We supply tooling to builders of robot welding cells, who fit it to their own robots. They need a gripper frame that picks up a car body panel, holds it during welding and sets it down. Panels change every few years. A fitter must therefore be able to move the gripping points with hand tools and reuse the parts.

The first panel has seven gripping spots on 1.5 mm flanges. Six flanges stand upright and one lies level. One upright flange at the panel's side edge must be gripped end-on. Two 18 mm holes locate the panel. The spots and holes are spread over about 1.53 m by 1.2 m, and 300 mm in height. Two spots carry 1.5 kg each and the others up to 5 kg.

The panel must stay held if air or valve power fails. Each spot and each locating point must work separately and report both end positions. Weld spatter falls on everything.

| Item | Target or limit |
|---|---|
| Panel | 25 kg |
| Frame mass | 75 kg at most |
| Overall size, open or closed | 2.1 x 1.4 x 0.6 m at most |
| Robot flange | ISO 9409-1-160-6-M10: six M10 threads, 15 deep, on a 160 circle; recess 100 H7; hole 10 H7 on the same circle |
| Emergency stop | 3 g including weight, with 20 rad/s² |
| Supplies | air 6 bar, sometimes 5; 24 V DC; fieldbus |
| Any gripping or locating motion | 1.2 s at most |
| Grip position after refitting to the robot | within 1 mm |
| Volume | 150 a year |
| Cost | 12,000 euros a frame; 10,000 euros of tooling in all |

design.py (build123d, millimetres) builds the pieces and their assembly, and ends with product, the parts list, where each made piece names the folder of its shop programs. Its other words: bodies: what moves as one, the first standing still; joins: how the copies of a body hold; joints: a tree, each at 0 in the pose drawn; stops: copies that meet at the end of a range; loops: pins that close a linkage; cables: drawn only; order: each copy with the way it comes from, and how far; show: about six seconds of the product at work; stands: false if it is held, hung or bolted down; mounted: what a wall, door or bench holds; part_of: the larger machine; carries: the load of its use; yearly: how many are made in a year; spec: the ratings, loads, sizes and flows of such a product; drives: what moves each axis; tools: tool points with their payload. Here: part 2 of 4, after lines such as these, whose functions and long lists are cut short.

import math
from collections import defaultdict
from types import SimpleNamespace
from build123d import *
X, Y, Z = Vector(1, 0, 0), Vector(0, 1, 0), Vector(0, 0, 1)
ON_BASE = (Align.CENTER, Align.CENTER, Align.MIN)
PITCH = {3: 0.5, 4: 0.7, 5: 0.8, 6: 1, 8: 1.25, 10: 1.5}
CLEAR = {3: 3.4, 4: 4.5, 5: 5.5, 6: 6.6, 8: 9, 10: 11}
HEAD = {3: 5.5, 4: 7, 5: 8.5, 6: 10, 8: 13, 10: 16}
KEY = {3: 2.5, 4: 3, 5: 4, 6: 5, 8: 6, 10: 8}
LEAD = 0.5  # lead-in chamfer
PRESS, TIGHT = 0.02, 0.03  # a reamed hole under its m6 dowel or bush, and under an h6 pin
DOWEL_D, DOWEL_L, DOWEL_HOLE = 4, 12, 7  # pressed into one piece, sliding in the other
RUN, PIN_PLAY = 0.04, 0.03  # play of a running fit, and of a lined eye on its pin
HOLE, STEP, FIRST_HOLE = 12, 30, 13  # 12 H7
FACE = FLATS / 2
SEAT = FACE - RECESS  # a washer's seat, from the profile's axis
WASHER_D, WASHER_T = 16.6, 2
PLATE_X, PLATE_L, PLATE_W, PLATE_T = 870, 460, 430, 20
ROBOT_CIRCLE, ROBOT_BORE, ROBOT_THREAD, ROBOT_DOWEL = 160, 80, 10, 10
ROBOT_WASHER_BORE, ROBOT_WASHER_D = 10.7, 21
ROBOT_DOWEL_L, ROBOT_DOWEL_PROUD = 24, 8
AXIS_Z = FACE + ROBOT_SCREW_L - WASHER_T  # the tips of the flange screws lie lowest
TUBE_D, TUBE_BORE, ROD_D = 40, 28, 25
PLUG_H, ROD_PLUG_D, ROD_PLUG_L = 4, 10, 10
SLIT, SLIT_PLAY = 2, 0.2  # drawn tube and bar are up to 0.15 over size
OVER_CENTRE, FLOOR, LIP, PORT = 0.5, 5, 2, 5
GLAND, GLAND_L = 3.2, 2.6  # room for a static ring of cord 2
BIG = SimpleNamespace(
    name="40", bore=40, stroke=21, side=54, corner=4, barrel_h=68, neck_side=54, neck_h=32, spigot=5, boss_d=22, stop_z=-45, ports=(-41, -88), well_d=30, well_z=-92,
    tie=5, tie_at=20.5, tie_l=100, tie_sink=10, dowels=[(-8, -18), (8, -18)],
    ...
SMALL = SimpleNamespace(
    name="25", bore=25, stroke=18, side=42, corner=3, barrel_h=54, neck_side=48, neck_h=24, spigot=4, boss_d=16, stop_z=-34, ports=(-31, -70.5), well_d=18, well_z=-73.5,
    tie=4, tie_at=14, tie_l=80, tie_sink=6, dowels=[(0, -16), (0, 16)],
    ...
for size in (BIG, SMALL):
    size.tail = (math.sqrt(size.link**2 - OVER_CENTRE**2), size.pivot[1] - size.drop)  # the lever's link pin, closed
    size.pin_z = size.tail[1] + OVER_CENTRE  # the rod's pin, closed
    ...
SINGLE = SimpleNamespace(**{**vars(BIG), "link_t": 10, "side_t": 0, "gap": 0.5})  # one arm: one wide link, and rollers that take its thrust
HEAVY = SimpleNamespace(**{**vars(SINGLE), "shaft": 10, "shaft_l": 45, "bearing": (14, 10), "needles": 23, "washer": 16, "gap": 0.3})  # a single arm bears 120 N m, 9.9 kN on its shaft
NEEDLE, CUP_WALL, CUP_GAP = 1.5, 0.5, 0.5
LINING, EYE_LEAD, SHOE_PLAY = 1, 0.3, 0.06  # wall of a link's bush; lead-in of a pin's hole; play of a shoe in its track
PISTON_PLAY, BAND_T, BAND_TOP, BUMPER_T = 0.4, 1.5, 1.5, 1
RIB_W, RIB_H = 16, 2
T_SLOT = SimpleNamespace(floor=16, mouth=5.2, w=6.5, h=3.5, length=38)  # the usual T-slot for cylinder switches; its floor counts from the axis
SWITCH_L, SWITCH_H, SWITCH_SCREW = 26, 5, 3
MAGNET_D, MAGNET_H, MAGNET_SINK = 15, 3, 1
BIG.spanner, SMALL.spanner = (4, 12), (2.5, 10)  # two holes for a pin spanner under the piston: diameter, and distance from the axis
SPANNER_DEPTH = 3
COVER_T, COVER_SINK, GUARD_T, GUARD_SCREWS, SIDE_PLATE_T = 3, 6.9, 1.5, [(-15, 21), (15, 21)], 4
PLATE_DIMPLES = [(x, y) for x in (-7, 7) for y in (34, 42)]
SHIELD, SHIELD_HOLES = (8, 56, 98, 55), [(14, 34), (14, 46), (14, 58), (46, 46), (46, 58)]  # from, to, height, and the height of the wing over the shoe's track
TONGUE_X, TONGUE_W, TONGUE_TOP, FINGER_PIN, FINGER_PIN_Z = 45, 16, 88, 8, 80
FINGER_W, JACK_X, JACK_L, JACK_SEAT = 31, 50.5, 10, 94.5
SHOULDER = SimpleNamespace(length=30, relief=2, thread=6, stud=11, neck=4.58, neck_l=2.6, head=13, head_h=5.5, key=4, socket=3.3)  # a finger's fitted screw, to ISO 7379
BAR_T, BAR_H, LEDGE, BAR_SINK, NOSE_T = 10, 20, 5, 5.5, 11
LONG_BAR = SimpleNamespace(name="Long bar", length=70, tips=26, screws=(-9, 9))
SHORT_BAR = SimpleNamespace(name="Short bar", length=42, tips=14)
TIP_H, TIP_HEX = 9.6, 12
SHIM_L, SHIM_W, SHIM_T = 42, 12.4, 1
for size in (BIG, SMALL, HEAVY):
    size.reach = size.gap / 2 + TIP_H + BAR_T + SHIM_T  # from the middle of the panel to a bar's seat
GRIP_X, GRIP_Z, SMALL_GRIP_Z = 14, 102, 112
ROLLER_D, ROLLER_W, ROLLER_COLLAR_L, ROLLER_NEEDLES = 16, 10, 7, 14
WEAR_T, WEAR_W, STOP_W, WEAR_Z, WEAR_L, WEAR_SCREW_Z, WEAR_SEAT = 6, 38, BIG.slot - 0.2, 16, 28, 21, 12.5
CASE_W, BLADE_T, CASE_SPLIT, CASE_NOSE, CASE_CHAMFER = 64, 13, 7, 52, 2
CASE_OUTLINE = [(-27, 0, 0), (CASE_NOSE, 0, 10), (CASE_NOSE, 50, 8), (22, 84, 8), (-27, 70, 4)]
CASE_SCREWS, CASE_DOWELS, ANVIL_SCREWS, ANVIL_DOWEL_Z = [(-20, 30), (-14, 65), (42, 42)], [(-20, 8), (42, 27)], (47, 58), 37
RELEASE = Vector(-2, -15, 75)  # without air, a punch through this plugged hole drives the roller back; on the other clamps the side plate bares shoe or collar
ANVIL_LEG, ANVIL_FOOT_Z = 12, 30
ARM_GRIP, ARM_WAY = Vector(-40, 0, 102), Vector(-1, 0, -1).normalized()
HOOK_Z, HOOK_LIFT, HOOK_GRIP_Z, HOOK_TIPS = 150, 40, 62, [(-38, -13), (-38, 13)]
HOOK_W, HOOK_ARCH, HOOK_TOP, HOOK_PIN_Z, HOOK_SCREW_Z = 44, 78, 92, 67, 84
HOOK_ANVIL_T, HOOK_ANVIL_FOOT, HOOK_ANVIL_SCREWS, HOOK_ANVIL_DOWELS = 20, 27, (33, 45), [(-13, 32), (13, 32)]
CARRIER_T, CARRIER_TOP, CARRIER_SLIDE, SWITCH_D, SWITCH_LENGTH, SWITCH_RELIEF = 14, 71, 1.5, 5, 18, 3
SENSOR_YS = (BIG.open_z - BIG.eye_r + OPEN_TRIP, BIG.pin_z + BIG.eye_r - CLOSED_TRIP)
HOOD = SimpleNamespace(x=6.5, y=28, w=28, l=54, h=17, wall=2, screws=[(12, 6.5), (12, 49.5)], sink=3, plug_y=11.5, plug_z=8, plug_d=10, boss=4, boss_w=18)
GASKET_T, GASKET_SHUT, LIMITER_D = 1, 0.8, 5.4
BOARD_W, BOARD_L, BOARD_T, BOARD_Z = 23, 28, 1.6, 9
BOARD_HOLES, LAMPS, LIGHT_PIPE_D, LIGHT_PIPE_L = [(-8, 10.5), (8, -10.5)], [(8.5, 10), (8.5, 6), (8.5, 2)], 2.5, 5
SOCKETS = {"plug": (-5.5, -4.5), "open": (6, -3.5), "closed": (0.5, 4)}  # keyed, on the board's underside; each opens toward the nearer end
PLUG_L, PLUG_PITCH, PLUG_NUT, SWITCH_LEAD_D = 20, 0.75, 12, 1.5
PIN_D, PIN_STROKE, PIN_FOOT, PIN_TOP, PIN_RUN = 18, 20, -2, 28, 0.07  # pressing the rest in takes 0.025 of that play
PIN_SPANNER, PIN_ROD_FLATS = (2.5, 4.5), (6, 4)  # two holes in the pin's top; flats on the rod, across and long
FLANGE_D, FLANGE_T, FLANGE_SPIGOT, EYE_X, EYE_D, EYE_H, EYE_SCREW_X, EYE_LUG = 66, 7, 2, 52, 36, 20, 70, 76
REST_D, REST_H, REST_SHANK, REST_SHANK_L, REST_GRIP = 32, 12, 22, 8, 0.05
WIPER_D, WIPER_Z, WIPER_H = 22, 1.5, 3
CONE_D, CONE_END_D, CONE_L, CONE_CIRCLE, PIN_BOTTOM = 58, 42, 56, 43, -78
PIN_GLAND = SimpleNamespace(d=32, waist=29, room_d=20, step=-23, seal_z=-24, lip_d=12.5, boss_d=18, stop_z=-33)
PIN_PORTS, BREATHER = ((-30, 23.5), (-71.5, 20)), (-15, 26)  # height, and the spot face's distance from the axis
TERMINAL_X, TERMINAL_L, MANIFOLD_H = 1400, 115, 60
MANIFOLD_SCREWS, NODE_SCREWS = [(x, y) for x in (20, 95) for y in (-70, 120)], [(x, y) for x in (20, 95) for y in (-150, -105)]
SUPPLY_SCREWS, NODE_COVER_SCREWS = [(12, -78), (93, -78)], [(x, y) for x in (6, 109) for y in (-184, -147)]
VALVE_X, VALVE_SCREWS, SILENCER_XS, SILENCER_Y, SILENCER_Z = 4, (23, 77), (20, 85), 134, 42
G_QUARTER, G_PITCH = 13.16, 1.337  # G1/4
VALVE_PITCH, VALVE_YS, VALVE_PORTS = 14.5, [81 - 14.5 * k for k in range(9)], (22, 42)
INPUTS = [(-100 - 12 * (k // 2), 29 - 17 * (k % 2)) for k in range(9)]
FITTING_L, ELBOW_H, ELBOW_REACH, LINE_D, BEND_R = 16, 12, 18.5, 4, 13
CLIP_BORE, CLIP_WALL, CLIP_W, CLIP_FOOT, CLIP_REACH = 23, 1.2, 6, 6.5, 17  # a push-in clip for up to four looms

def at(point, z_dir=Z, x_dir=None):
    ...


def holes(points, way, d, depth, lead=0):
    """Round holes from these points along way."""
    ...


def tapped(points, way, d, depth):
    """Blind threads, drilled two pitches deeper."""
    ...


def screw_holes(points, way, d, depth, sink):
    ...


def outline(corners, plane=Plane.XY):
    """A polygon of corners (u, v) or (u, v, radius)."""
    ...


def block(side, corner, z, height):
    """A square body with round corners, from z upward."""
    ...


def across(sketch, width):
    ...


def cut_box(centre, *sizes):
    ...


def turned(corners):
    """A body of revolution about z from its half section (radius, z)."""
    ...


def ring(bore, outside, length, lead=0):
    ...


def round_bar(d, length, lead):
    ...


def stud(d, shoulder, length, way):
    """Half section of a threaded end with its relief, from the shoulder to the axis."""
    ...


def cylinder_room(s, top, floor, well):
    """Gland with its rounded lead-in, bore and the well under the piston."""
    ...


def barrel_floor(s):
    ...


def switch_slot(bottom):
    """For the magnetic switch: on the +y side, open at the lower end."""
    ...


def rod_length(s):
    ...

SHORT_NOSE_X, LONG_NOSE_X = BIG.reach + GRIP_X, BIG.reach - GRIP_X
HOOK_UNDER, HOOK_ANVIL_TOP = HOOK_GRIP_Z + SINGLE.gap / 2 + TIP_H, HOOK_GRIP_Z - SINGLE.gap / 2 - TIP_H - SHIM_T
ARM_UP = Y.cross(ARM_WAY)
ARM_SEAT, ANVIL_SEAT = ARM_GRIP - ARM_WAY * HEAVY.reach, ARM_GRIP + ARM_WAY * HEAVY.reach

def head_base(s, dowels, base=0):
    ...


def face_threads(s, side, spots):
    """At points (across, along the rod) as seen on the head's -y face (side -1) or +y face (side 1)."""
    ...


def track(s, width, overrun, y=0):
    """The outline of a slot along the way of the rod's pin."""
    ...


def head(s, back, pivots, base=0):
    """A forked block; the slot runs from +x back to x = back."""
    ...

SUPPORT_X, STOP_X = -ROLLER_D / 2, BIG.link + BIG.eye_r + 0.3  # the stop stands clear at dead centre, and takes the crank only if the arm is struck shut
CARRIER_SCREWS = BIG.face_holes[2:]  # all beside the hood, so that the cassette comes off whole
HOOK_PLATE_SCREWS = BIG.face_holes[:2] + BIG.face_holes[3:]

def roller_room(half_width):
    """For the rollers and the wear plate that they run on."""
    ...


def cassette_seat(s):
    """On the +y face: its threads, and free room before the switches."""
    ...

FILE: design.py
def make_hook_head():
    s, face = SINGLE, -SINGLE.head_side / 2
    with BuildPart() as part:
        add(head(s, SUPPORT_X - WEAR_T, (1,), -HOOK_LIFT))
        roller_room(s.head_side)
        cassette_seat(s)
        face_threads(s, -1, HOOK_PLATE_SCREWS)
        screw_holes([(face, 0, WEAR_SCREW_Z)], X, 4, -face, SUPPORT_X - WEAR_SEAT - face)
        holes([(face, 0, z) for z in HOOK_ANVIL_SCREWS], X, 5, -face)
        holes([(face, y, z) for y, z in HOOK_ANVIL_DOWELS], X, DOWEL_D - PRESS, DOWEL_HOLE)
    return part.part


def case(side):
    """What lies on that side of the single-arm clamp's joint face. The cassette's seat is let into the +y side."""
    s, left, right = HEAVY, SUPPORT_X - WEAR_T, STOP_X + WEAR_T
    with BuildPart() as part:
        across(outline(CASE_OUTLINE, Plane.XZ), CASE_W)
        cut_box((s.plate_w / 2 + 3 - CASE_W, CASE_W / 2, 0), 2 * CASE_W, CASE_W - s.head_side, 200)
        chamfer(part.faces().sort_by(Axis.Y)[-1 if side > 0 else 0].edges(), CASE_CHAMFER)
        extrude(outline([(left, LIP, 4), (right, LIP, 4), (right, 52, 4), (22, 66, 4), (0, 66, 4), (0, 52, 2), (left, 52, 4)], Plane.XZ), amount=s.slot / 2, both=True, mode=Mode.SUBTRACT)
        extrude(outline([(0, 48), (right, 48), (right + 36, 84), (0, 120)], Plane.XZ), amount=CASE_SPLIT, both=True, mode=Mode.SUBTRACT)
        roller_room(WEAR_W / 2 + 0.5)
        extrude(track(s, 2 * s.eye_r + 1, 0), amount=s.head_side / 2, both=True, mode=Mode.SUBTRACT)  # for the collars
        head_base(s, [(-x, -y) for x, y in s.dowels])  # it stands half a turn round on its neck
        holes([(s.pivot[0], side * s.slot / 2, s.pivot[1])], Y * side, s.bearing[0] - PRESS, (s.shaft_l - s.slot) / 2 + 1, LEAD)
        split(bisect_by=Plane((0, -CASE_SPLIT, 0), z_dir=Y * side))
        holes([(x, -CASE_SPLIT, z) for x, z in CASE_DOWELS], Y * side, DOWEL_D - side * PRESS, 9)
    return part.part


def make_clamp_case():
    s, face = HEAVY, -HEAVY.head_side / 2
    with BuildPart() as part:
        add(case(1))
        tapped([(x, -CASE_SPLIT, z) for x, z in CASE_SCREWS], Y, 5, 12.5)
        tapped([(face, 0, z) for z in ANVIL_SCREWS], X, 5, 9.5)
        holes([(face, 0, ANVIL_DOWEL_Z)], X, DOWEL_D - PRESS, DOWEL_HOLE)
        screw_holes([(face, 0, WEAR_SCREW_Z)], X, 4, -face, SUPPORT_X - WEAR_SEAT - face)
        screw_holes([(CASE_NOSE, 0, WEAR_SCREW_Z)], -X, 4, CASE_NOSE - STOP_X, CASE_NOSE - STOP_X - WEAR_SEAT)
        cassette_seat(s)
    return part.part


def make_clamp_lid():
    with BuildPart() as part:
        add(case(-1))
        screw_holes([(x, -CASE_W / 2, z) for x, z in CASE_SCREWS], Y, 5, CASE_W / 2, 6)
        holes([RELEASE], Z, 10.5, 10)
        tapped([RELEASE], -Z, 8, 9.5)
        holes([RELEASE], -Z, 6.5, RELEASE.Z - HEAVY.pin_z)
    return part.part


def top_cover(s):
    with BuildPart() as part:
        block(s.head_side, 2 * s.corner, 0, COVER_T)
        with Locations(*[(0, y, COVER_T) for y in (-s.cover_y, s.cover_y)]):
            CounterSinkHole(CLEAR[3] / 2, COVER_SINK / 2, counter_sink_angle=90)
    return part.part


def make_top_cover_40():
    return top_cover(BIG)


def make_top_cover_25():
    return top_cover(SMALL)


def guard(s):
    """Frames the lever's window; y runs along the rod."""
    w, slot, top = s.guard_w / 2, s.slot / 2, s.head_h
    with BuildPart() as part:
        extrude(outline([(-w, FLOOR - 1, 3), (w, FLOOR - 1, 3), (w, top, 2), (slot, top), (slot, s.sill, 2), (-slot, s.sill, 2), (-slot, top), (-w, top, 2)]), amount=GUARD_T)
        holes(GUARD_SCREWS, Z, CLEAR[3], GUARD_T)
    return part.part


def make_guard():
    return guard(BIG)


def make_guard_25():
    return guard(SMALL)


def face_plate(s, top, thickness):
    with BuildSketch() as sketch:
        with Locations((0, (top + 1) / 2)):
            RectangleRounded(s.plate_w, top - 1, 2)
    extrude(sketch.sketch, amount=thickness)


def side_plate(s):
    with BuildPart() as part:
        face_plate(s, s.head_h, SIDE_PLATE_T)
        holes(s.face_holes, Z, CLEAR[s.face_screw], SIDE_PLATE_T)
        if s is BIG:
            cut_box((0, s.head_h / 2, SIDE_PLATE_T), 5, 2 * s.head_h, 3)
            holes([(x, y, SIDE_PLATE_T) for x, y in PLATE_DIMPLES], -Z, 2.5, 1.5)
    return part.part


def make_side_plate_40():
    return side_plate(BIG)


def make_side_plate_25():
    return side_plate(SMALL)


def make_spatter_shield():
    """Stands in for a side plate, and reaches out past the jaw."""
    inner, outer, top, wing = SHIELD
    with BuildPart() as part:
        extrude(outline([(-13, 1, 2), (outer, 1, 2), (outer, top, 4), (inner, top, 2), (inner, wing, 3), (-7, wing, 2), (-13, 27, 2)]), amount=SIDE_PLATE_T)
        holes([*SMALL.face_holes[:2], *SHIELD_HOLES], Z, CLEAR[SMALL.face_screw], SIDE_PLATE_T)
    return part.part


def make_switch_carrier():
    with BuildPart() as part:
        face_plate(BIG, CARRIER_TOP, CARRIER_T)
        with BuildSketch():
            with Locations(*CARRIER_SCREWS):
                SlotCenterToCenter(CARRIER_SLIDE, CLEAR[4], rotation=90)
        extrude(amount=CARRIER_T, mode=Mode.SUBTRACT)
        holes([(0, y) for y in SENSOR_YS], Z, SWITCH_D, CARRIER_T)
        tapped([(x, y, CARRIER_T) for x, y in HOOD.screws], -Z, 3, 7)
    return part.part


PLUG_MOUTH = Vector(HOOD.x - HOOD.w / 2 - HOOD.boss, HOOD.plug_y, HOOD.plug_z)


def hood_outline():
    h = HOOD
    with BuildSketch() as sketch:
        with Locations((h.x, h.y)):
            RectangleRounded(h.w, h.l, 3)
        with Locations((PLUG_MOUTH.X + h.boss, h.plug_y + 1)):
            RectangleRounded(2 * h.boss, h.boss_w, 2)
    return sketch.sketch


def hood_hollow():
    """With a recess that keeps the plug's nut from turning."""
    h = HOOD
    with BuildSketch() as sketch:
        with Locations((h.x, h.y)):
            RectangleRounded(h.w - 2 * h.wall, h.l - 2 * h.wall, 1)
        with Locations((PLUG_MOUTH.X + h.boss + h.wall, h.plug_y)):
            Rectangle(2 * h.wall, PLUG_NUT + 0.3)
        with Locations(*h.screws):
            Circle(4.2, mode=Mode.SUBTRACT)
    return sketch.sketch


def make_signal_hood():
    h = HOOD
    with BuildPart() as part:
        extrude(hood_outline(), amount=h.h)
        chamfer(part.faces().sort_by(Axis.Z)[-1].edges(), 1)
        extrude(hood_hollow(), amount=h.h - h.wall, mode=Mode.SUBTRACT)
        with Locations(*[(x, y, -GASKET_SHUT) for x, y in h.screws]):
            Cylinder(LIMITER_D / 2, GASKET_SHUT, align=ON_BASE)  # these set the gasket's squeeze
        posts = [(h.x + x, h.y + y, BOARD_Z + BOARD_T) for x, y in BOARD_HOLES]
        with Locations(*posts):
            Cylinder(2.6, h.h - h.wall - BOARD_Z - BOARD_T, align=ON_BASE)
        holes(posts, Z, 1.7, 5.4)
        screw_holes([(x, y, h.h) for x, y in h.screws], -Z, 3, h.h + GASKET_SHUT, h.sink)
        holes([(h.x + x, h.y + y, h.h) for x, y in LAMPS], -Z, LIGHT_PIPE_D + 0.2, h.wall)
        holes([PLUG_MOUTH], X, h.plug_d + 0.2, h.boss + 1)
    return part.part


def make_hood_gasket():
    with BuildPart() as part:
        extrude(hood_outline(), amount=GASKET_T)
        extrude(hood_hollow(), amount=GASKET_T, mode=Mode.SUBTRACT)
        holes(HOOD.screws, Z, LIMITER_D + 0.2, GASKET_T)
    return part.part


def make_sensor_board():
    with BuildPart() as part:
        with BuildSketch():
            RectangleRounded(BOARD_W, BOARD_L, 1)
        extrude(amount=BOARD_T)
        holes(BOARD_HOLES, Z, 2.2, BOARD_T)
    return part.part


# ---------------------------------------------------------------- Pin units

CONE_SCREWS = [(X * CONE_CIRCLE / 2).rotate(Axis.Z, 45 + 90 * k) for k in range(4)]
PIN_FLOOR = PIN_GLAND.stop_z - SMALL.piston_h - PIN_STROKE - BUMPER_T
PIN_WELL = PIN_FLOOR - 6.5
PIN_STUD, PIN_THREAD = 5, SMALL.piston_thread


def make_pin_body():
    """The ports look toward +x, the breather toward -x."""
    waist = -FLANGE_T - CONE_L
    with BuildPart() as part:
        turned([(0, -FLANGE_T), (CONE_D / 2, -FLANGE_T), (CONE_END_D / 2, waist), (CONE_END_D / 2, PIN_BOTTOM), (0, PIN_BOTTOM)])
        holes([(0, 0, -FLANGE_T)], -Z, PIN_GLAND.d, -FLANGE_T - PIN_GLAND.step, LEAD)
        cylinder_room(SMALL, PIN_GLAND.step, PIN_FLOOR, PIN_WELL)
        tapped([p - Z * FLANGE_T for p in CONE_SCREWS], -Z, 4, 9.5)
        for (z, x), out in (*((spot, X) for spot in PIN_PORTS), (BREATHER, -X)):
            holes([out * x + Z * z], out, 11, 10)
            holes([out * x + Z * z], -out, PORT, x)
        switch_slot(PIN_BOTTOM)
    return part.part


def make_pin_gland():
    """Closes the cylinder and stops the piston. The room above it takes the withdrawn pin, and breathes through a cross hole."""
    g, s = PIN_GLAND, SMALL
    r, spigot, top, end = (g.d - 0.06) / 2, (s.bore - 0.06) / 2, -FLANGE_T - FLANGE_SPIGOT - 0.1, g.step - s.spigot
    hole, room_z, groove = (s.rod + 0.5) / 2, PIN_FOOT - PIN_STROKE - 0.5, g.seal_z - s.seal[1] - 0.5
    with BuildPart() as part:
        turned([(g.room_d / 2, top), (r, top), (r, BREATHER[0] + 3), (g.waist / 2, BREATHER[0] + 3), (g.waist / 2, BREATHER[0] - 3), (r, BREATHER[0] - 3), (r, g.step + LEAD), (r - LEAD, g.step),
                (spigot, g.step), (spigot, end + LEAD), (spigot - LEAD, end), (g.boss_d / 2, end), (g.boss_d / 2, g.stop_z),
                (g.lip_d / 2, g.stop_z), (g.lip_d / 2, groove), (s.seal[0] / 2, groove), (s.seal[0] / 2, g.seal_z), (hole, g.seal_z), (hole, room_z), (g.room_d / 2, room_z)])
        holes([(0, 0, BREATHER[0])], -X, 3, g.d)
    return part.part


def make_pin_flange():
    lug, r, end = EYE_LUG, (PIN_GLAND.d - 0.06) / 2, -FLANGE_T - FLANGE_SPIGOT
    with BuildPart() as part:
        with BuildSketch() as plate:
            Circle(FLANGE_D / 2)
            with Locations((EYE_X / 2, 0)):
                Rectangle(EYE_X, EYE_D)
            fillet(plate.vertices().filter_by(lambda v: 0 < v.X < FLANGE_D / 2), 9)
        extrude(amount=-FLANGE_T)
        extrude(outline([(EYE_X - EYE_D / 2, -EYE_D / 2, 16), (lug, -EYE_D / 2, 2), (lug, EYE_D / 2, 2), (EYE_X - EYE_D / 2, EYE_D / 2, 16)]), amount=-EYE_H)
        turned([(0, -FLANGE_T), (r, -FLANGE_T), (r, end + LEAD), (r - LEAD, end), (0, end)])
        holes([(0, 0)], -Z, REST_SHANK, -end, LEAD)
        screw_holes(CONE_SCREWS, -Z, 4, FLANGE_T, 3)
        holes([(EYE_X, 0)], -Z, ROD_D + SLIT_PLAY, EYE_H, LEAD)
        cut_box((lug, 0, -EYE_H / 2), 2 * (lug - EYE_X), SLIT, EYE_H)
        screw_holes([(EYE_SCREW_X, EYE_D / 2, -EYE_H / 2)], -Y, 5, EYE_D / 2, 6)
        holes([(EYE_SCREW_X, 0, -EYE_H / 2)], -Y, 5, EYE_D / 2)
    return part.part


def make_pin_rest():
    """Hardened rest for the panel and guide of the pin, with a groove for the wiper."""
    bore, shank, foot = PIN_D / 2, (REST_SHANK + REST_GRIP) / 2, -REST_SHANK_L
    with BuildPart() as part:
        turned([(bore + LEAD, foot), (shank - LEAD, foot), (shank, foot + LEAD), (shank, 0), (REST_D / 2, 0), (REST_D / 2, REST_H - 2), (REST_D / 2 - 2, REST_H), (bore, REST_H),
                (bore, WIPER_Z + WIPER_H), (WIPER_D / 2, WIPER_Z + WIPER_H), (WIPER_D / 2, WIPER_Z), (bore, WIPER_Z), (bore, foot + LEAD)])
    return part.part


def make_pin_rod():
    """It goes down through its seal, the way that the lip gives."""
    s, foot, (flats, flat_l) = SMALL, PIN_GLAND.stop_z, PIN_ROD_FLATS
    r = (s.rod - RUN) / 2
    with BuildPart() as part:
        turned([*stud(s.thread, foot, s.stud, -1)[::-1], (r - 0.4, foot), (r, foot + 1.5), (r, PIN_FOOT), *stud(PIN_STUD, PIN_FOOT, s.stud, 1)])
        for side in (-1, 1):
            cut_box((side * flats, 0, PIN_FOOT), flats, s.rod, 2 * flat_l)
    return part.part


def make_locating_pin():
    r = (PIN_D - PIN_RUN) / 2
    with BuildPart() as part:
        turned([(0, PIN_FOOT), (r - LEAD, PIN_FOOT), (r, PIN_FOOT + LEAD), (r, PIN_TOP - 3), (r - 1.5, PIN_TOP), (0, PIN_TOP)])
        tapped([(0, 0, PIN_FOOT)], Z, PIN_STUD, PIN_THREAD)
        holes([(side * PIN_SPANNER[1], 0, PIN_TOP) for side in (-1, 1)], -Z, PIN_SPANNER[0], SPANNER_DEPTH)
    return part.part


# ---------------------------------------------------------------- Bought parts

def socket(top, key, depth):
    with BuildSketch(Plane.XY.offset(top)) as sketch:
        RegularPolygon(key / 2, 6, major_radius=False)
    extrude(sketch.sketch, amount=-depth, mode=Mode.SUBTRACT)


def make_screw(d, length):
    r, tip = HEAD[d] / 2, min(0.12 * d, 0.6)
    with BuildPart() as part:
        turned([(0, -length), (d / 2 - tip, -length), (d / 2, tip - length), (d / 2, 0), (r, 0), (r, 0.9 * d), (r - 0.1 * d, d), (0, d)])
        socket(d, KEY[d], 0.55 * d)
    return part.part


def make_countersunk_screw():
    with BuildPart() as part:
        turned([(0, -8), (1.2, -8), (1.5, -7.7), (1.5, -1.86), (3.36, 0), (0, 0)])
        socket(0, 2, 1.3)
    return part.part


def make_set_screw(d, length=5):
    with BuildPart() as part:
        turned([(0, -length), (0.38 * d, -length), (d / 2, 0.12 * d - length), (d / 2, 0), (0, 0)])
        socket(0, d / 2, 0.4 * length)
    return part.part


def make_shoulder_screw():
    """The shoulder's end lies on z = 0."""
    s, down = SHOULDER, (Align.CENTER, Align.CENTER, Align.MAX)
    with BuildPart() as screw:
        with Locations((0, 0, s.length + s.head_h)):
            Cylinder(s.head / 2, s.head_h, align=down)
        chamfer(screw.edges().group_by(Axis.Z)[-1], 0.04 * s.head)
        socket(s.length + s.head_h, s.key, s.socket)
        with Locations((0, 0, s.length)):
            Cylinder(0.47 * FINGER_PIN, s.relief, align=down)
        Cylinder(FINGER_PIN / 2, s.length - s.relief, align=ON_BASE)
        chamfer(screw.edges().group_by(Axis.Z)[0], 0.03 * FINGER_PIN)
        Cylinder(s.neck / 2, s.neck_l, align=down)
        with Locations((0, 0, -s.neck_l)):
            Cylinder(s.thread / 2, s.stud - s.neck_l, align=down)
        chamfer(screw.edges().group_by(Axis.Z)[0], 0.6 * PITCH[s.thread])
    return screw.part


def make_board_screw():
    with BuildPart() as part:
        turned([(0, -6.5), (1.1, -5.5), (1.1, 0), (2, 0), (2, 1), (1.4, 1.6), (0, 1.6)])
    return part.part


def make_nut(d, flats, height):
    with BuildPart() as part:
        with BuildSketch():
            RegularPolygon(flats / 2, 6, major_radius=False)
            Circle(d / 2, mode=Mode.SUBTRACT)
        extrude(amount=height)
    return part.part


def make_lock_washer():
    return ring(8.7, WASHER_D, WASHER_T)


def make_flange_washer():
    return ring(ROBOT_WASHER_BORE, ROBOT_WASHER_D, WASHER_T)


def make_dowel(d, length):
    return round_bar(d, length, 0.08 * d)


def make_o_ring(bore, cord):
    with BuildPart() as part:
        Torus((bore + cord) / 2, cord / 2)
    return part.part


def make_rod_seal(s):
    r, outer, h = s.rod / 2, s.seal[0] / 2, s.seal[1]
    with BuildPart() as part:
        turned([(r + 0.2, 0), (outer - 0.2, 0), (outer, -0.8 * h), (outer - 0.5, -h), ((r + outer) / 2, -0.5 * h), (r + 0.5, -h), (r - 0.5, -0.8 * h)])
    return part.part


def make_bush(s):
    return ring(s.rod, s.rod + 2, s.bush, 0.2)


def make_link_bush(pin, length):
    return ring(pin + PIN_PLAY, pin + 2 * LINING, length, 0.2)


def make_guide_band(s):
    """Cut from tape, with a gap at its ends."""
    with BuildPart() as part:
        add(ring(s.bore - 2 * BAND_T, s.bore - RUN, s.band_w - 0.1))
        cut_box((0, s.bore / 2, 0), 1, 4 * BAND_T, 2 * s.band_w)
    return part.part


def make_bumper(s):
    return ring(s.well_d, s.bore - 1, BUMPER_T)


def make_wiper():
    r, outer = PIN_D / 2, WIPER_D / 2
    with BuildPart() as part:
        turned([(r + 0.4, 0), (outer, 0), (outer, WIPER_H), (r + 1, WIPER_H), (r + 1, WIPER_H - 1), (r + 0.3, WIPER_H), (r - 0.2, WIPER_H)])
    return part.part


def make_needle_cup(s):
    outside, length = s.bearing
    with BuildPart() as cup:
        Cylinder(outside / 2, length)
        fillet(cup.edges().filter_by(GeomType.CIRCLE), 0.8 * CUP_WALL)  # drawn and rolled over
        Cylinder(outside / 2 - CUP_WALL, length - 2 * CUP_WALL, mode=Mode.SUBTRACT)
        Cylinder(s.shaft / 2 + 0.2 * NEEDLE, length, mode=Mode.SUBTRACT)  # the lips keep the cage in
    return Pos(0, 0, length / 2) * cup.part


def needle_ring(shaft_d, length, count):
    middle = (shaft_d + NEEDLE) / 2
    with BuildPart() as needles:
        Cylinder(middle + 0.25 * NEEDLE, length)
        Cylinder(middle - 0.2 * NEEDLE, length, mode=Mode.SUBTRACT)
        with PolarLocations(middle, count):
            Cylinder(NEEDLE / 2 - 0.01, length - 1)
    return needles.part


def make_needles(s):
    return Pos(0, 0, s.bearing[1] / 2) * needle_ring(s.shaft, s.bearing[1] - 2 * CUP_WALL - 0.2, s.needles)


def make_roller_cage():
    return Pos(0, 0, ROLLER_W / 2) * needle_ring(SINGLE.pin, ROLLER_W - 0.2, ROLLER_NEEDLES)


def make_thrust_washer(s):
    return ring(s.shaft + 0.1, s.washer, 1)


def make_grip_tip():
    with BuildPart() as part:
        with BuildSketch():
            RegularPolygon(TIP_HEX / 2, 6, major_radius=False)
        extrude(amount=4)
        Cylinder(TIP_HEX / 2 - 0.2, TIP_H, align=ON_BASE)
        Cylinder(3, 8, align=(Align.CENTER, Align.CENTER, Align.MAX))
        with Locations(*[Rot(0, 0, turn) * Pos(x, 0, TIP_H) * Rot(0, 45, 0) for turn in (0, 90) for x in (-3, 0, 3)]):
            Box(1.4, TIP_HEX, 1.4, mode=Mode.SUBTRACT)  # teeth
    return part.part


def plug(head, bore, depth):
    ribs = [c for z in (0.25, 0.55, 0.85) for c in ((bore / 2 - 1, -z * depth + 1), (bore / 2, -z * depth + 1), (bore / 2 - 1, -z * depth - 0.5))]
    with BuildPart() as part:
        turned([(0, PLUG_H), (head / 2 - 1, PLUG_H), (head / 2, PLUG_H - 1), (head / 2, 0), (bore / 2 - 1, 0), *ribs, (bore / 2 - 1, -depth), (bore / 2 - 2.5, -depth), (bore / 2 - 2.5, 1), (0, 1)])
    return part.part


def make_tube_plug():
    return plug(TUBE_D, TUBE_BORE, 14)


def make_rod_plug():
    return plug(ROD_D - 2, ROD_PLUG_D, ROD_PLUG_L)


def make_loom_clip():
    """Its foot goes into a hole of the profile; the looms run along x."""
    r, foot = HOLE / 2 + PRESS, -CLIP_FOOT
    with BuildPart() as part:
        turned([(r - 1.5, foot), (r - LEAD, foot), (r, foot + LEAD), (r, 0), (r + 1.5, 0), (r + 1.5, 1.5), (CLIP_W / 2 - 0.5, 2.5), (CLIP_W / 2 - 0.5, CLIP_REACH), (0, CLIP_REACH), (0, 0), (r - 1.5, 0)])
        with Locations(at((0, 0, CLIP_REACH), X)):
            Cylinder(CLIP_BORE / 2 + CLIP_WALL, CLIP_W)
            Cylinder(CLIP_BORE / 2, CLIP_W, mode=Mode.SUBTRACT)
    return part.part

def make_breather():
    with BuildPart() as part:
        turned([(0, -4), (PORT / 2, -4), (PORT / 2, 0), (5, 0), (5, 3), (0, 3)])
        with BuildSketch(Plane.XY.offset(3)):
            RegularPolygon(6, 6, major_radius=False)
        extrude(amount=4)
        holes([(0, 0, -4)], Z, 2.5, 11)
    return part.part


def make_fitting():
    with BuildPart() as part:
        with BuildSketch():
            RegularPolygon(4.5, 6, major_radius=False)
        extrude(amount=5)
        turned([(0, -4), (PORT / 2, -4), (PORT / 2, 0), (4.3, 0), (4.3, FITTING_L - 3), (3, FITTING_L - 3), (3, FITTING_L - 1.2), (4.3, FITTING_L - 1.2), (4.3, FITTING_L), (0, FITTING_L)])
        holes([(0, 0, FITTING_L)], -Z, 2.5, FITTING_L + 4)
        holes([(0, 0, FITTING_L)], -Z, LINE_D + 0.1, 12)
    return part.part


def make_elbow_fitting():
    """The hose leaves toward +x."""
    with BuildPart() as part:
        with BuildSketch():
            RegularPolygon(4, 6, major_radius=False)
        extrude(amount=4)
        turned([(0, -4), (PORT / 2, -4), (PORT / 2, 4), (5.25, 4), (5.25, ELBOW_H + 4.25), (4.25, ELBOW_H + 5.25), (0, ELBOW_H + 5.25)])
        with Locations(at((0, 0, ELBOW_H), X)):
            Cylinder(5, ELBOW_REACH - 2.2, align=ON_BASE)
            Cylinder(4, ELBOW_REACH, align=ON_BASE)
        holes([(0, 0, -4)], Z, 2.5, ELBOW_H + 5.5)
        holes([(ELBOW_REACH, 0, ELBOW_H)], -X, 2.4, ELBOW_REACH)
        holes([(ELBOW_REACH, 0, ELBOW_H)], -X, LINE_D + 0.1, 15)
    return part.part


def make_inductive_switch():
    """Its sensing face is z = 0."""
    return round_bar(SWITCH_D, SWITCH_LENGTH, 0.4)


def make_magnetic_switch():
    """Its own set screw bears on the slot's floor, z = 0, and braces its shoulders under the lips."""
    w, neck_w, h = T_SLOT.w / 2 - 0.1, T_SLOT.mouth / 2 - 0.1, T_SLOT.h
    with BuildPart() as part:
        across(outline([(-w, 0.3), (w, 0.3), (w, h), (neck_w, h), (neck_w, SWITCH_H), (-neck_w, SWITCH_H), (-neck_w, h), (-w, h)], Plane.YZ), SWITCH_L)
        holes([(0, 0)], Z, SWITCH_SCREW, SWITCH_H)
    return part.part


def make_signal_plug():
    shank = HOOD.boss + HOOD.wall
    with BuildPart() as part:
        turned([(0, -shank), (HOOD.plug_d / 2, -shank), (HOOD.plug_d / 2, 0), (7, 0), (7, 3), (6, 3), (6, 7), (7.2, 7), (7.2, PLUG_L - 1), (6.2, PLUG_L), (0, PLUG_L)])
        holes([(0, 0, PLUG_L)], -Z, LINE_D + 1, PLUG_L + shank)
    return part.part


def make_magnet():
    return round_bar(MAGNET_D, MAGNET_H, 0.2)


def box_from(x, y, z, length, width, height, mode=Mode.ADD):
    with Locations((x, y, z)):
        Box(length, width, height, align=Align.MIN, mode=mode)


def make_manifold():
    with BuildPart() as part:
        box_from(0, -90, 0, TERMINAL_L, 224, MANIFOLD_H)
        box_from(-10, -48, 0, 10, 182, 8)
        for y in (-48, 4, 55, 106):
            box_from(0, y, 8, 1, 1, MANIFOLD_H, Mode.SUBTRACT)  # joints of the sub-bases
        holes([(0, -69, z) for z in (18, 40)], X, 16, 1.5)
        holes([(TERMINAL_L, y, z) for y in VALVE_YS for z in VALVE_PORTS], -X, LINE_D + 0.1, 12)
        holes([(x, SILENCER_Y, SILENCER_Z) for x in SILENCER_XS], -Y, G_QUARTER, 12)
        holes(MANIFOLD_SCREWS, Z, 6, 12)
        holes([(VALVE_X + x, y, MANIFOLD_H) for x in VALVE_SCREWS for y in VALVE_YS], -Z, 3, 8)
        holes([(x, y, MANIFOLD_H) for x, y in SUPPLY_SCREWS], -Z, 5, 13)
    return part.part


def make_valve():
    with BuildPart() as part:
        box_from(0, -VALVE_PITCH / 2 + 0.2, 0, 100, VALVE_PITCH - 0.4, 38)
        chamfer(part.faces().sort_by(Axis.Z)[-1].edges(), 1)
        box_from(30, -5, 38, 40, 10, 4)
        with Locations((12, 0, 38), (88, 0, 38)):
            Cylinder(3, 3, align=ON_BASE)  # manual overrides
        with Locations((40, 0, 42), (60, 0, 42)):
            Cylinder(2.5, 2, align=ON_BASE)  # exhaust throttles, which set the stroke's time
        screw_holes([(x, 0, 38) for x in VALVE_SCREWS], -Z, 3, 38, 4)
    return part.part


def make_supply_module():
    with BuildPart() as part:
        box_from(0, -90, MANIFOLD_H, TERMINAL_L - 10, 46, 40)
        fillet(part.edges().filter_by(Axis.X).group_by(Axis.Z)[-1], 3)
        with Locations(at((TERMINAL_L - 10, -53, MANIFOLD_H + 29), X)):
            Cylinder(8, 40, align=ON_BASE)
        with Locations(at((TERMINAL_L + 30, -53, MANIFOLD_H + 29), X)):
            Cylinder(11, 35, align=ON_BASE)  # air inlet coupling
        holes([(TERMINAL_L + 65, -53, MANIFOLD_H + 29)], -X, 12, 20)
        box_from(TERMINAL_L, -67, MANIFOLD_H + 15, 28, 28, 28)  # shut-off valve, with its knob on top
        with Locations((TERMINAL_L + 14, -53, MANIFOLD_H + 43)):
            Cylinder(11, 6, align=ON_BASE)
        box_from(TERMINAL_L + 4, -56, MANIFOLD_H + 49, 20, 6, 14)
        holes([(TERMINAL_L + 14, -56, MANIFOLD_H + 56)], Y, 8, 6)  # for a padlock
        holes([(TERMINAL_L + 14, -53, MANIFOLD_H + 15)], Z, 8, 5)  # vent
        screw_holes([(x, y, MANIFOLD_H + 40) for x, y in SUPPLY_SCREWS], -Z, 5, 40, 10)
    return part.part


def make_node_base():
    with BuildPart() as part:
        box_from(0, -190, 0, TERMINAL_L, 100, 40)
        holes([(0, y, 20) for y in (-165, -115)], X, 14, 1.5)
        holes([(TERMINAL_L, y, z) for y, z in INPUTS], -X, 8, 8)
        holes(NODE_SCREWS, Z, 6, 12)
        holes([(x, y, 40) for x, y in NODE_COVER_SCREWS], -Z, 4, 12)
    return part.part


def make_node_cover():
    with BuildPart() as part:
        box_from(0, -190, 40, TERMINAL_L, 100, 15)
        box_from(0, -197, 0, TERMINAL_L, 7, 55)
        box_from(0, -141, 54, TERMINAL_L, 1, 1, Mode.SUBTRACT)
        holes([(x, y, 55) for x in (18, 44, 70, 96) for y in (-128, -104)], -Z, 13, 3)
        holes([(x, -165, 55) for x in (40, 85)], -Z, 16, 4)  # fieldbus and 24 V from the robot's wrist
        screw_holes([(x, y, 55) for x, y in NODE_COVER_SCREWS], -Z, 4, 15, 4)
    return part.part


def make_silencer():
    with BuildPart() as part:
        turned([(0, -10), (G_QUARTER / 2, -10), (G_QUARTER / 2, 0), (12, 0), (12, 30), (10.5, 30), (10.5, 76), (12, 76), (12, 84), (10, 86), (0, 86)])
    return part.part


# ---------------------------------------------------------------- Where the copies go, and in which order

PLACES, BODIES = defaultdict(list), {"frame": []}
JOINS, JOINTS, LOOPS, STOPS, DRIVES, TOOLS, FLOWS, CABLES = [], [], [], [], [], [], [], []
FRAME = Pos(0, 0, AXIS_Z)  # from here on, heights count from the rails' axis
HERE, HALF_TURN = Location(), Rot(0, 0, 180)


class Stage:
    """A sub-assembly: its frame, and the steps that build it."""

    def __init__(self, frame):
        self.frame, self.steps = frame, []

    def within(self, place=HERE):
        """A view of the same stage from another frame."""
        view = Stage(self.frame * place)
        view.steps = self.steps
        return view

    def point(self, p):
        return [round(v, 3) for v in (self.frame * Pos(Vector(p))).position]

    def way(self, v):
        return [round(c, 5) for c in (self.frame * Pos(Vector(v))).position - self.frame.position]

    def copy(self, piece, place, body=None):
        PLACES[piece].append(self.frame * place)
        name = f"{piece}-{len(PLACES[piece])}"
        if body:
            BODIES.setdefault(body, []).append(name)
        return name

    def step(self, names, way, travel):
        self.steps.append({"put": names, "from": self.way(way), "travel": travel} if self.steps else {"put": names})
        return names

    def many(self, piece, places, way, travel, body=None):
        return self.step([self.copy(piece, place, body) for place in places], way, travel)

    def put(self, piece, place=HERE, way=Z, travel=40, body=None):
        return self.many(piece, [place], way, travel, body)[0]

    def fit(self, group, way, travel):
        name = f"{group.steps[0].get('group') or group.steps[0]['put'][0]} group"
        self.steps.append({"group": name, "steps": group.steps})
        self.step([f"@{name}"], way, travel)

    def screws(self, d, length, seats, out, body=None):
        return self.many(f"Screw M{d}x{length}", [at(p, out) for p in seats], out, length + 3, body)

    def bolts(self, length, seats, out):
        """M8 screws on wedge-lock washers."""
        self.many("Lock washer", [at(p, out) for p in seats], out, 5)
        self.screws(8, length, [Vector(p) + out * WASHER_T for p in seats], out)

    def nuts(self, seats, out):
        self.many("Lock washer", [at(p, out) for p in seats], out, 16)
        self.many("Nut M8", [at(Vector(p) + out * WASHER_T, out) for p in seats], out, 14)


def join(a, b, how):
    JOINS.append([a, b, how])


def newest(piece):
    return f"{piece}-{len(PLACES[piece])}"


def port(stage, p, way):
    return Vector(stage.point(p)), Vector(stage.way(way))


# ---- actuators

def link_group(frame, s, piece, thickness, body):
    stage = Stage(frame)
    name = stage.put(piece, body=body)
    for bush in stage.many(f"Link bush {s.pin}x{thickness}", [Pos(x, 0, 0) for x in (0, s.link)], Z, thickness + 2, body):
        join(bush, name, "press")
    return stage


def lever_group(frame, s, piece, body):
    """The thrust washers are bonded on, centred by a mandrel, so that they go in with the lever."""
    stage = Stage(frame)
    name = stage.put(piece, body=body)
    for side in (-1, 1):
        join(stage.put(f"Thrust washer {s.shaft}", at((s.pivot[0], side * s.lever_t / 2, s.pivot[1]), Y * side), Y * side, 5, body), name, "glue")
    return stage, name


def linkage(tag, frame, s, lever):
    """Rod end, links and one or two levers. A short slave pin holds the links in the rod end until the guide pin pushes it out.

    The middle link works the forked lever. Beside it lie the two side links of the opposite jaw, so that nothing twists the rod end.
    """
    stage, rod, levers, twin = Stage(frame), f"{tag} piston", [], len(lever) == 2
    eye = stage.put(f"Rod end {s.name}" if twin else "Wide rod end", Pos(0, 0, s.pin_z), body=rod)
    slope, beside = math.degrees(math.asin(OVER_CENTRE / s.link)), [s.link_t / 2 + 0.05, -s.link_t / 2 - 0.05 - s.side_t]
    sides = [(f"{tag} jaw a", stage, f"Link {s.name}" if twin else "Wide link", s.link_t, {f"{tag} link": -s.link_t / 2}),
             (f"{tag} jaw b", stage.within(HALF_TURN), f"Side link {s.name}", s.side_t, {f"{tag} side link {k}": y for k, y in enumerate(beside, 1)})][: len(lever)]
    for _, side, piece, thickness, links in sides:
        for body, y in links.items():
            side.fit(link_group(side.frame * Pos(0, y, s.pin_z) * Rot(0, slope, 0) * Rot(-90, 0, 0), s, piece, thickness, body), Z, 20)
    tail = Vector(s.tail[0], 0, s.tail[1])
    for piece, (jaw, side, _, _, links) in zip(lever, sides):
        group, name = lever_group(side.frame, s, piece, jaw)
        side.fit(group, X, 30)
        levers.append(name)
        join(side.put(f"Link pin {s.name}", at(tail - Y * (s.slot - 2) / 2, Y), -Y, s.slot + 2, jaw), name, "press")
        JOINTS.append({"name": jaw, "type": "hinge", "on": "frame", "moves": jaw, "at": side.point((s.pivot[0], 0, s.pivot[1])), "axis": side.way(Y)})
        for body, y in links.items():
            JOINTS.append({"name": body, "type": "hinge", "on": rod, "moves": body, "at": side.point((0, y + 1, s.pin_z)), "axis": side.way(Y)})
            LOOPS.append({"between": [body, jaw], "at": side.point(tail + Y * (y + 1)), "axis": side.way(Y)})
    return stage, eye, levers


def guide_pin(tag, stage, s, eye):
    """The rod's pin, with a shoe on each end; or, against the thrust of a single link, a needle roller."""
    rod = f"{tag} piston"
    pin = stage.put(f"Guide pin {s.name}", at((0, -s.guide_l / 2, s.pin_z), Y), -Y, s.guide_l + 5, rod)
    join(pin, eye, "press")
    for side in (-1, 1):
        view = stage.within(at((0, side * (s.slot / 2 - 1), s.pin_z), Y * side, X))
        if s.side_t:
            join(view.put(f"Guide shoe {s.name}", HERE, Z, 22, rod), pin, "press")
        else:
            for piece in ("Roller cage", "Roller"):
                view.put(piece, HERE, Z, 22, rod)
            join(view.put("Roller collar", Pos(0, 0, ROLLER_W + 0.1), Z, 12, rod), pin, "press")


def needle_bearing(stage, s, side, jaw, way, travel):
    place = at((s.pivot[0], side * (s.slot / 2 + CUP_GAP), s.pivot[1]), Y * side)
    return stage.step([stage.copy(f"Needle cup {s.shaft}", place), stage.copy(f"Needles {s.shaft}", place, jaw)], way, travel)[0]


def shaft(stage, s, lever, jaw):
    join(stage.put(f"Shaft {s.shaft}", at((s.pivot[0], -s.shaft_l / 2, s.pivot[1]), Y), -Y, s.shaft_l + 10, jaw), lever, "press")


def toggle_in(tag, stage, s, head_name, pieces):
    """Lowers the linkage into a forked head, and hangs it there."""
    group, eye, levers = linkage(tag, stage.frame, s, pieces)
    stage.fit(group, Z, 60)
    for lever, k, turn in zip(levers, "ab", (HERE, HALF_TURN)):
        view, jaw = stage.within(turn), f"{tag} jaw {k}"
        for side in (-1, 1):
            join(needle_bearing(view, s, side, jaw, Y * side, 20), head_name, "press")
        shaft(view, s, lever, jaw)
    guide_pin(tag, stage, s, eye)


def piston_group(frame, s, z, body):
    stage = Stage(frame)
    name = stage.put(f"Piston {s.name}", Pos(0, 0, z), body=body)
    stage.put(f"Piston ring {s.name}", Pos(0, 0, z - s.piston_h / 2), -Z, s.piston_h, body)
    stage.steps.append({"put": [stage.copy(f"Guide band {s.name}", Pos(0, 0, z - BAND_TOP - s.band_w + 0.05), body)], "in_place": "wound"})
    if s is SMALL:
        join(stage.put("Magnet", Pos(0, 0, z - s.piston_h + MAGNET_SINK - MAGNET_H), -Z, 6, body), name, "glue")
    return stage, name


def barrel_group(frame, s, piece, floor):
    stage = Stage(frame)
    barrel = stage.put(piece)
    bumper = stage.put(f"Bumper {s.name}", Pos(0, 0, floor), Z, 65)
    join(bumper, barrel, "glue")
    return stage, barrel, bumper


def magnetic_switch(stage, floor, stroke):
    """Midway along the magnet's travel; gives the end of its lead."""
    middle = Vector(0, T_SLOT.floor, floor + stroke / 2)
    stage.put("Magnetic switch", at(middle, Y, Z), -Z, T_SLOT.length)
    stage.put("Switch screw", at(middle + Y * SWITCH_H, Y), Y, 2 * SWITCH_H)
    return port(stage, middle + Y * SWITCH_H / 2 - Z * SWITCH_L / 2, -Z)


def dowels(stage, into, points, out):
    for dowel in stage.many("Dowel", [at(Vector(p) - out * DOWEL_L / 2, out) for p in points], out, DOWEL_L):
        join(dowel, into, "press")


def air_drive(tag, stage, s, stroke, barrel, top_stop, bumper, piston_name, seconds=1):
    """The upper stop is hard, because it sets the over-centre lock; the throttled piston meets it slowly."""
    JOINTS.insert(0, {"name": tag, "type": "slide", "on": "frame", "moves": f"{tag} piston", "at": stage.point((0, 0, 0)), "axis": stage.way(-Z), "range": [0, stroke]})
    STOPS.extend([{"joint": tag, "at": 0, "between": [piston_name, top_stop]}, {"joint": tag, "at": stroke, "between": [piston_name, bumper]}])
    DRIVES.append({"joint": tag, "by": [barrel, piston_name], "rated": round(s.newtons * 5 / 6), "peak": s.newtons, "speed": stroke / seconds})  # pushing, at 5 and at 6 bar; the pull is less by the rod's area


def air_ways(stage, ends, heights, bore):
    """From each fitting into the room on its side of the piston."""
    for (mouth, _), z, x in zip(ends, heights, (bore / 2, 0)):
        FLOWS.append({"of": "air", "bar": 6, "in": list(mouth), "out": stage.point((x, 0, z)), "bore": 2})


def cylinder(tag, stage, s, barrel_piece, turn, elbows=False, head_turn=0, rod=None):
    """Neck, piston and barrel under a finished head; gives the mouths of the two fittings."""
    neck_stage = Stage(stage.frame)
    neck_name = neck_stage.put(f"Neck {s.name}")
    join(neck_stage.put(f"Rod bush {s.name}", Pos(0, 0, -s.seal[1] - 1 - s.bush), Z, 30), neck_name, "press")
    neck_stage.put(f"Rod seal {s.name}", HERE, Z, 10)
    dowels(neck_stage.within(Rot(0, 0, head_turn)), neck_name, s.dowels, Z)
    stage.fit(neck_stage, -Z, 20)
    stage.put(f"Barrel ring {s.name}", Pos(0, 0, -s.neck_h - GLAND_L / 2), -Z, 20)
    group, piston_name = piston_group(stage.frame, s, s.stop_z, f"{tag} piston")
    group.put(rod or f"Rod {s.name}", Pos(0, 0, s.stop_z), Z, s.stud + 4, f"{tag} piston")
    stage.fit(group, -Z, rod_length(s) + 15 + (HOOK_LIFT if rod else 0))
    view = stage.within(Rot(0, 0, turn))
    group, barrel, bumper = barrel_group(view.frame, s, barrel_piece, barrel_floor(s))
    view.fit(group, -Z, 45)
    stage.screws(s.tie, s.tie_l, [(x, y, s.bottom + s.tie_sink) for x, y in s.ties], -Z)
    view.many("Elbow fitting" if elbows else "Fitting", [at((s.side / 2, 0, z), X, Y) for z in s.ports], X, 8)
    if barrel_piece == "Barrel 40":
        view.many("Port plug", [at((-s.side / 2 - RIB_H + 0.5, 0, z), -X) for z in s.ports], -X, 8)
    ends = [port(view, (s.side / 2 + ELBOW_H, ELBOW_REACH - 3, z), Y) if elbows else port(view, (s.side / 2 + FITTING_L - 3, 0, z), X) for z in s.ports]
    if s is SMALL:
        ends.append(magnetic_switch(view, barrel_floor(s), s.stroke))
    air_drive(tag, stage, s, s.stroke, barrel, neck_name, bumper, piston_name)
    air_ways(view, ends, s.ports, s.bore)
    return ends


def face_view(stage, side, width):
    return stage.within(at((0, side * width / 2, 0), Y * side, -X * side))


def hood_group(frame):
    """The hood with its lamps, board and plug, and the short leads that plug into the board."""
    hood, h = Stage(frame), HOOD
    name = hood.put("Signal hood")
    for pipe in hood.many("Light pipe", [Pos(h.x + x, h.y + y, h.h - LIGHT_PIPE_L) for x, y in LAMPS], Z, 7):
        join(pipe, name, "glue")
    hood.put("Plug nut", at(PLUG_MOUTH + X * h.boss, X, Z), -Z, h.h)
    hood.put("Signal plug", at(PLUG_MOUTH, -X), -X, 9)
    hood.put("Sensor board", Pos(h.x, h.y, BOARD_Z), -Z, 14)
    hood.many("Board screw", [at((h.x + x, h.y + y, BOARD_Z), -Z) for x, y in BOARD_HOLES], -Z, 18)
    switch_end = SWITCH_LENGTH - CARRIER_T - GASKET_SHUT
    starts = [(PLUG_MOUTH + X * (h.boss + h.wall), X), *((Vector(0, y, switch_end), X * 3 + Z) for y in SENSOR_YS)]
    for (start, way), (x, y) in zip(starts, SOCKETS.values()):
        inward = -Y * math.copysign(1, y)
        end = Vector(h.x + x, h.y + y, BOARD_Z - 2) - inward * 3
        CABLES.append({"d": SWITCH_LEAD_D, "finish": "dark grey rubber", "through": [["frame", hood.point(p), hood.way(along.normalized())] for p, along in ((start, way), (end, inward))]})
    return hood


def plate_on(stage, s, side, screws, piece=None):
    view = face_view(stage, side, s.head_side)
    view.put(piece or f"Side plate {s.name}", HERE, Z, 10)
    view.screws(4, 10, [(x, y, SIDE_PLATE_T) for x, y in screws], Z)


def cassette_on(stage, side):
    """A sealed unit, changed whole; gives the mouth of its plug."""
    view = face_view(stage, side, BIG.head_side)
    cassette = Stage(view.frame)
    cassette.put("Switch carrier")
    cassette.many("Inductive switch", [Pos(0, y, 0) for y in SENSOR_YS], Z, SWITCH_LENGTH)
    cassette.many("Switch nut", [Pos(0, y, CARRIER_T) for y in SENSOR_YS], Z, 8)
    cassette.put("Hood gasket", Pos(0, 0, CARRIER_T), Z, 8)
    hood = hood_group(view.frame * Pos(0, 0, CARRIER_T + GASKET_SHUT))
    cassette.fit(hood, Z, 10)
    cassette.within(Pos(0, 0, CARRIER_T + GASKET_SHUT)).screws(3, 20, [(x, y, HOOD.h - HOOD.sink) for x, y in HOOD.screws], Z)
    view.fit(cassette, Z, 20)
    view.screws(4, 20, [(x, y, CARRIER_T) for x, y in CARRIER_SCREWS], Z)
    return port(hood, PLUG_MOUTH - X * (PLUG_L - 2), -X)


def guard_on(stage, s, side):
    view = stage.within(at((side * s.head_side / 2, 0, 0), X * side, Y * side))
    view.put("Guard 25" if s is SMALL else "Guard", HERE, -Y, s.head_h)
    view.screws(3, 6, [(x, y, GUARD_T) for x, y in GUARD_SCREWS], Z)


def cover_on(stage, s):
    stage.put(f"Top cover {s.name}", Pos(0, 0, s.head_h), Y, s.head_side + 5)
    stage.many("Cover screw", [Pos(0, y, s.head_h + COVER_T - 0.09) for y in (-s.cover_y, s.cover_y)], Z, 10)


def tipped_bar(frame, b, body, piece=None):
    stage = Stage(frame)
    name = stage.put(piece or b.name, body=body)
    stage.many("Grip tip", [at((BAR_T, y, 0), X, Y) for y in (-b.tips, b.tips)], X, 12, body)
    return stage, name


def short_bar_on(stage, seat, way, up, body, piece=None):
    view = stage.within(at(seat, up, way))
    group, name = tipped_bar(view.frame * Pos(SHIM_T, 0, 0), SHORT_BAR, body, piece)
    view.fit(group, Z, 25)
    view.put("Short shim", at((0, 0, 0), X, Y), Z, 22, body)
    view.screws(5, 20, [(-NOSE_T, 0, 0)], -X, body)
    return name


def finger_on(stage, piece, nose_x, body, out):
    """out: the side on which the head of its screw lies."""
    group = Stage(stage.frame)
    group.put(piece, body=body)
    group.put("Shim", at((nose_x - SHIM_T, 0, GRIP_Z), X, Y), -X, 8, body)
    seat = at((nose_x - SHIM_T, 0, GRIP_Z), Z, -X)
    bar_stage, name = tipped_bar(stage.frame * seat, LONG_BAR, body)
    group.fit(bar_stage, -X, 10)
    group.within(seat).screws(5, 12, [(BAR_T - BAR_SINK, y, 0) for y in LONG_BAR.screws], X, body)
    stage.fit(group, Z, 45)
    middle = Vector(TONGUE_X, 0, FINGER_PIN_Z)
    stage.put("Shoulder screw", at(middle + out * (FINGER_W / 2 - SHOULDER.length), out), out, 45, body)
    for fastener, z in (("Washer M6", 0), ("Nut M6", 1.6)):
        stage.put(fastener, at(middle - out * (FINGER_W / 2 + z), -out), -out, 12, body)
    stage.put("Jack screw", Pos(JACK_X, 0, TONGUE_TOP + JACK_L), Z, 28, body)
    return name


def tool(name, stage, p, kg):
    TOOLS.append({"on": name, "at": stage.point(p), "payload_kg": kg})


def twin_gripper(tag, frame, cassette_side):
    s, stage = BIG, Stage(frame)
    toggle_in(tag, stage, s, stage.put("Twin head 40"), ["Lever", "Tongue lever"])
    cover_on(stage, s)
    for side in (-1, 1):
        guard_on(stage, s, side)
    ends = cylinder(tag, stage, s, "Barrel 40", 0)
    plate_on(stage, s, -cassette_side, s.face_holes[:3])
    ends.append(cassette_on(stage, cassette_side))
    finger_on(stage.within(HALF_TURN), "Long finger", LONG_NOSE_X, f"{tag} jaw b", Y)
    tool(finger_on(stage, "Short finger", SHORT_NOSE_X, f"{tag} jaw a", -Y), stage, (GRIP_X, 0, GRIP_Z), 5)
    return stage, ends


def small_gripper(tag, frame, head_turn, barrel_turn, shielded=False, elbows=False):
    """Head and barrel go on the neck in steps of 90 degrees."""
    s, stage = SMALL, Stage(frame)
    top = stage.within(Rot(0, 0, head_turn))
    toggle_in(tag, top, s, top.put("Twin head 25"), ["Small jaw", "Tongue jaw"])
    cover_on(top, s)
    for side in (-1, 1):
        guard_on(top, s, side)
    ends = cylinder(tag, stage, s, "Barrel 25", barrel_turn, elbows, head_turn)
    plate_on(top, s, -1, *((s.face_holes[:2], "Spatter shield") if shielded else (s.face_holes,)))
    plate_on(top, s, 1, s.face_holes)
    for k, view in (("a", top), ("b", top.within(HALF_TURN))):
        name = short_bar_on(view, (s.reach, 0, SMALL_GRIP_Z), -X, Z, f"{tag} jaw {k}", "Bright bar")
    tool(name, top, (0, 0, SMALL_GRIP_Z), 1.5)
    return stage, ends


def hard_plate_on(stage, piece, x, travel):
    """x: where its hard face lies, which looks toward the rod."""
    place = Pos(x, 0, 0) * (HERE if x < 0 else HALF_TURN)
    stage.put(piece, place, -Y, travel)
    stage.within(place).screws(4, 12, [(-WEAR_SEAT, 0, WEAR_SCREW_Z)], -X)


def arm_clamp(tag, frame):
    s, stage, jaw = HEAVY, Stage(frame), f"{tag} jaw a"
    top = stage.within(HALF_TURN)
    case_name = top.put("Clamp case")
    join(needle_bearing(top, s, 1, jaw, -Y, 32), case_name, "press")
    hard_plate_on(top, "Wear plate", SUPPORT_X, 30)
    hard_plate_on(top, "Stop plate", STOP_X, 22)
    group, eye, (arm,) = linkage(tag, top.frame, s, ["Arm"])
    shaft(group, s, arm, jaw)
    guide_pin(tag, group, s, eye)
    top.fit(group, -Y, 48)
    for dowel in top.many("Case dowel", [at((x, -CASE_SPLIT - 8, z), Y) for x, z in CASE_DOWELS], -Y, 12):
        join(dowel, case_name, "press")
    lid = Stage(top.frame)
    lid_name = lid.put("Clamp lid")
    join(needle_bearing(lid, s, -1, jaw, Y, 16), lid_name, "press")
    lid.put("Release plug", Pos(RELEASE + Z), Z, 12)
    top.fit(lid, -Y, 24)
    top.screws(5, 30, [(x, 6 - CASE_W / 2, z) for x, z in CASE_SCREWS], -Y)
    ends = cylinder(tag, stage, BIG, "Barrel 40", 90)
    dowels(top, case_name, [(-s.head_side / 2, 0, ANVIL_DOWEL_Z)], -X)
    top.put("Anvil", HERE, -X, 20)
    top.screws(5, 20, [(-s.head_side / 2 - ANVIL_LEG, 0, z) for z in ANVIL_SCREWS], -X)
    short_bar_on(top, ANVIL_SEAT, -ARM_WAY, ARM_UP, None)
    tool(short_bar_on(top, ARM_SEAT, ARM_WAY, ARM_UP, jaw), top, ARM_GRIP, 4)
    ends.append(cassette_on(top, 1))
    return stage, ends


def hook_clamp(tag, frame):
    s, stage, jaw, face = SINGLE, Stage(frame), f"{tag} jaw a", -SINGLE.head_side / 2
    top = stage.within(Pos(0, 0, HOOK_LIFT))
    head_name = top.put("Hook head")
    hard_plate_on(top, "Wear plate", SUPPORT_X, 50)
    toggle_in(tag, top, s, head_name, ["Hook lever"])
    cover_on(top, s)
    guard_on(top, s, 1)
    ends = cylinder(tag, stage, BIG, "Round barrel", -90, rod="Hook rod")
    dowels(top, head_name, [(face, y, z) for y, z in HOOK_ANVIL_DOWELS], -X)
    top.put("Hook anvil", HERE, -X, 10)
    top.screws(5, 30, [(face - HOOK_ANVIL_T, 0, z) for z in HOOK_ANVIL_SCREWS], -X)
    top.many("Tip shim", [Pos(x, y, HOOK_ANVIL_TOP) for x, y in HOOK_TIPS], Z, 20)
    top.many("Grip tip", [Pos(x, y, HOOK_ANVIL_TOP + SHIM_T) for x, y in HOOK_TIPS], Z, 30)
    plate_on(top, s, -1, HOOK_PLATE_SCREWS)
    ends.append(cassette_on(top, 1))
    hook = Stage(top.frame)
    name = hook.put("Hook", body=jaw)
    hook.many("Grip tip", [at((x, y, HOOK_UNDER), -Z, X) for x, y in HOOK_TIPS], -Z, 12, jaw)
    top.fit(hook, Z, 40)
    pin = top.put("Hook pin", at((TONGUE_X, -s.shaft_l / 2, HOOK_PIN_Z), Y), -Y, s.shaft_l + 5, jaw)
    for held in (name, newest("Hook lever")):
        join(pin, held, "press")
    top.screws(6, 40, [(TONGUE_X, -HOOK_W / 2, HOOK_SCREW_Z)], -Y, jaw)
    tool(name, top, (HOOK_TIPS[0][0], 0, HOOK_GRIP_Z), 4)
    return stage, ends


def pin_unit(tag, centre, turn):
    """The flange's eye lies in the direction turn; the body always has its ports toward +x."""
    s, g, rod = SMALL, PIN_GLAND, f"{tag} piston"
    stage, barrel, bumper = barrel_group(FRAME * Pos(centre), s, "Pin body", PIN_FLOOR)
    lead = magnetic_switch(stage, PIN_FLOOR, PIN_STROKE)
    stage.many("Fitting", [at((x, 0, z), X) for z, x in PIN_PORTS], X, 10)
    stage.put("Breather", at((-BREATHER[1], 0, BREATHER[0]), -X, Y), -X, 10)
    cartridge = Stage(stage.frame)
    gland = cartridge.put("Pin gland")
    cartridge.put("Barrel ring 25", Pos(0, 0, g.step - GLAND_L / 2), -Z, 20)
    cartridge.put("Rod seal 25", Pos(0, 0, g.seal_z), -Z, 12)
    cartridge.put("Pin rod", HERE, Z, 36, rod)
    group, piston_name = piston_group(stage.frame, s, g.stop_z, rod)
    cartridge.fit(group, -Z, s.stud + 4)
    cartridge.put("Locating pin", HERE, Z, s.stud + 4, rod)
    stage.fit(cartridge, Z, 48)
    top = Stage(stage.frame * Rot(0, 0, turn))
    flange = top.put("Pin flange")
    join(top.put("Pin rest", HERE, Z, 12), flange, "press")
    top.put("Pin ring", Pos(0, 0, WIPER_Z), Z, REST_H)
    stage.fit(top, Z, 50)
    stage.screws(4, 12, [p - Z * 3 for p in CONE_SCREWS], Z)
    ends = [port(stage, (x + FITTING_L - 3, 0, z), X) for z, x in PIN_PORTS]
    air_drive(tag, stage, s, PIN_STROKE, barrel, gland, bumper, piston_name, 0.5)
    air_ways(stage, ends, [z for z, _ in PIN_PORTS], s.bore)
    frame.fit(stage, Z, 45)
    frame.within(FRAME.inverse() * top.frame).screws(5, 30, [(EYE_SCREW_X, EYE_D / 2 - 6, -EYE_H / 2)], Y)
    return flange, [*ends, lead]


# ---- the ladder

frame = Stage(FRAME)


def sleeves(view, spots, way=Z, travel=70):
    """In the frame of a profile's face, z outward: sleeves that stand proud of that face."""
    view.many("Sleeve", [Pos(x, y, -FACE - SEAT) for x, y in spots], way, travel)


def mount(view, spots, length=80):
    view.bolts(length, [(x, y, -FACE - SEAT) for x, y in spots], -Z)


def bolt_on(piece, place, spots, length=80):
    """A piece on a profile's face, drawn down by screws from the opposite face."""
    view = frame.within(place)
    sleeves(view, spots)
    name = view.put(piece, HERE, Z, 10)
    mount(view, spots, length)
    return view, name


wrist = frame.within(Pos(PLATE_X, 0, -FACE))
adapter_plate = wrist.put("Adapter plate")
join(wrist.put("Flange dowel", Pos(ROBOT_CIRCLE / 2, 0, -PLATE_T - ROBOT_DOWEL_PROUD), -Z, ROBOT_DOWEL_L), adapter_plate, "press")
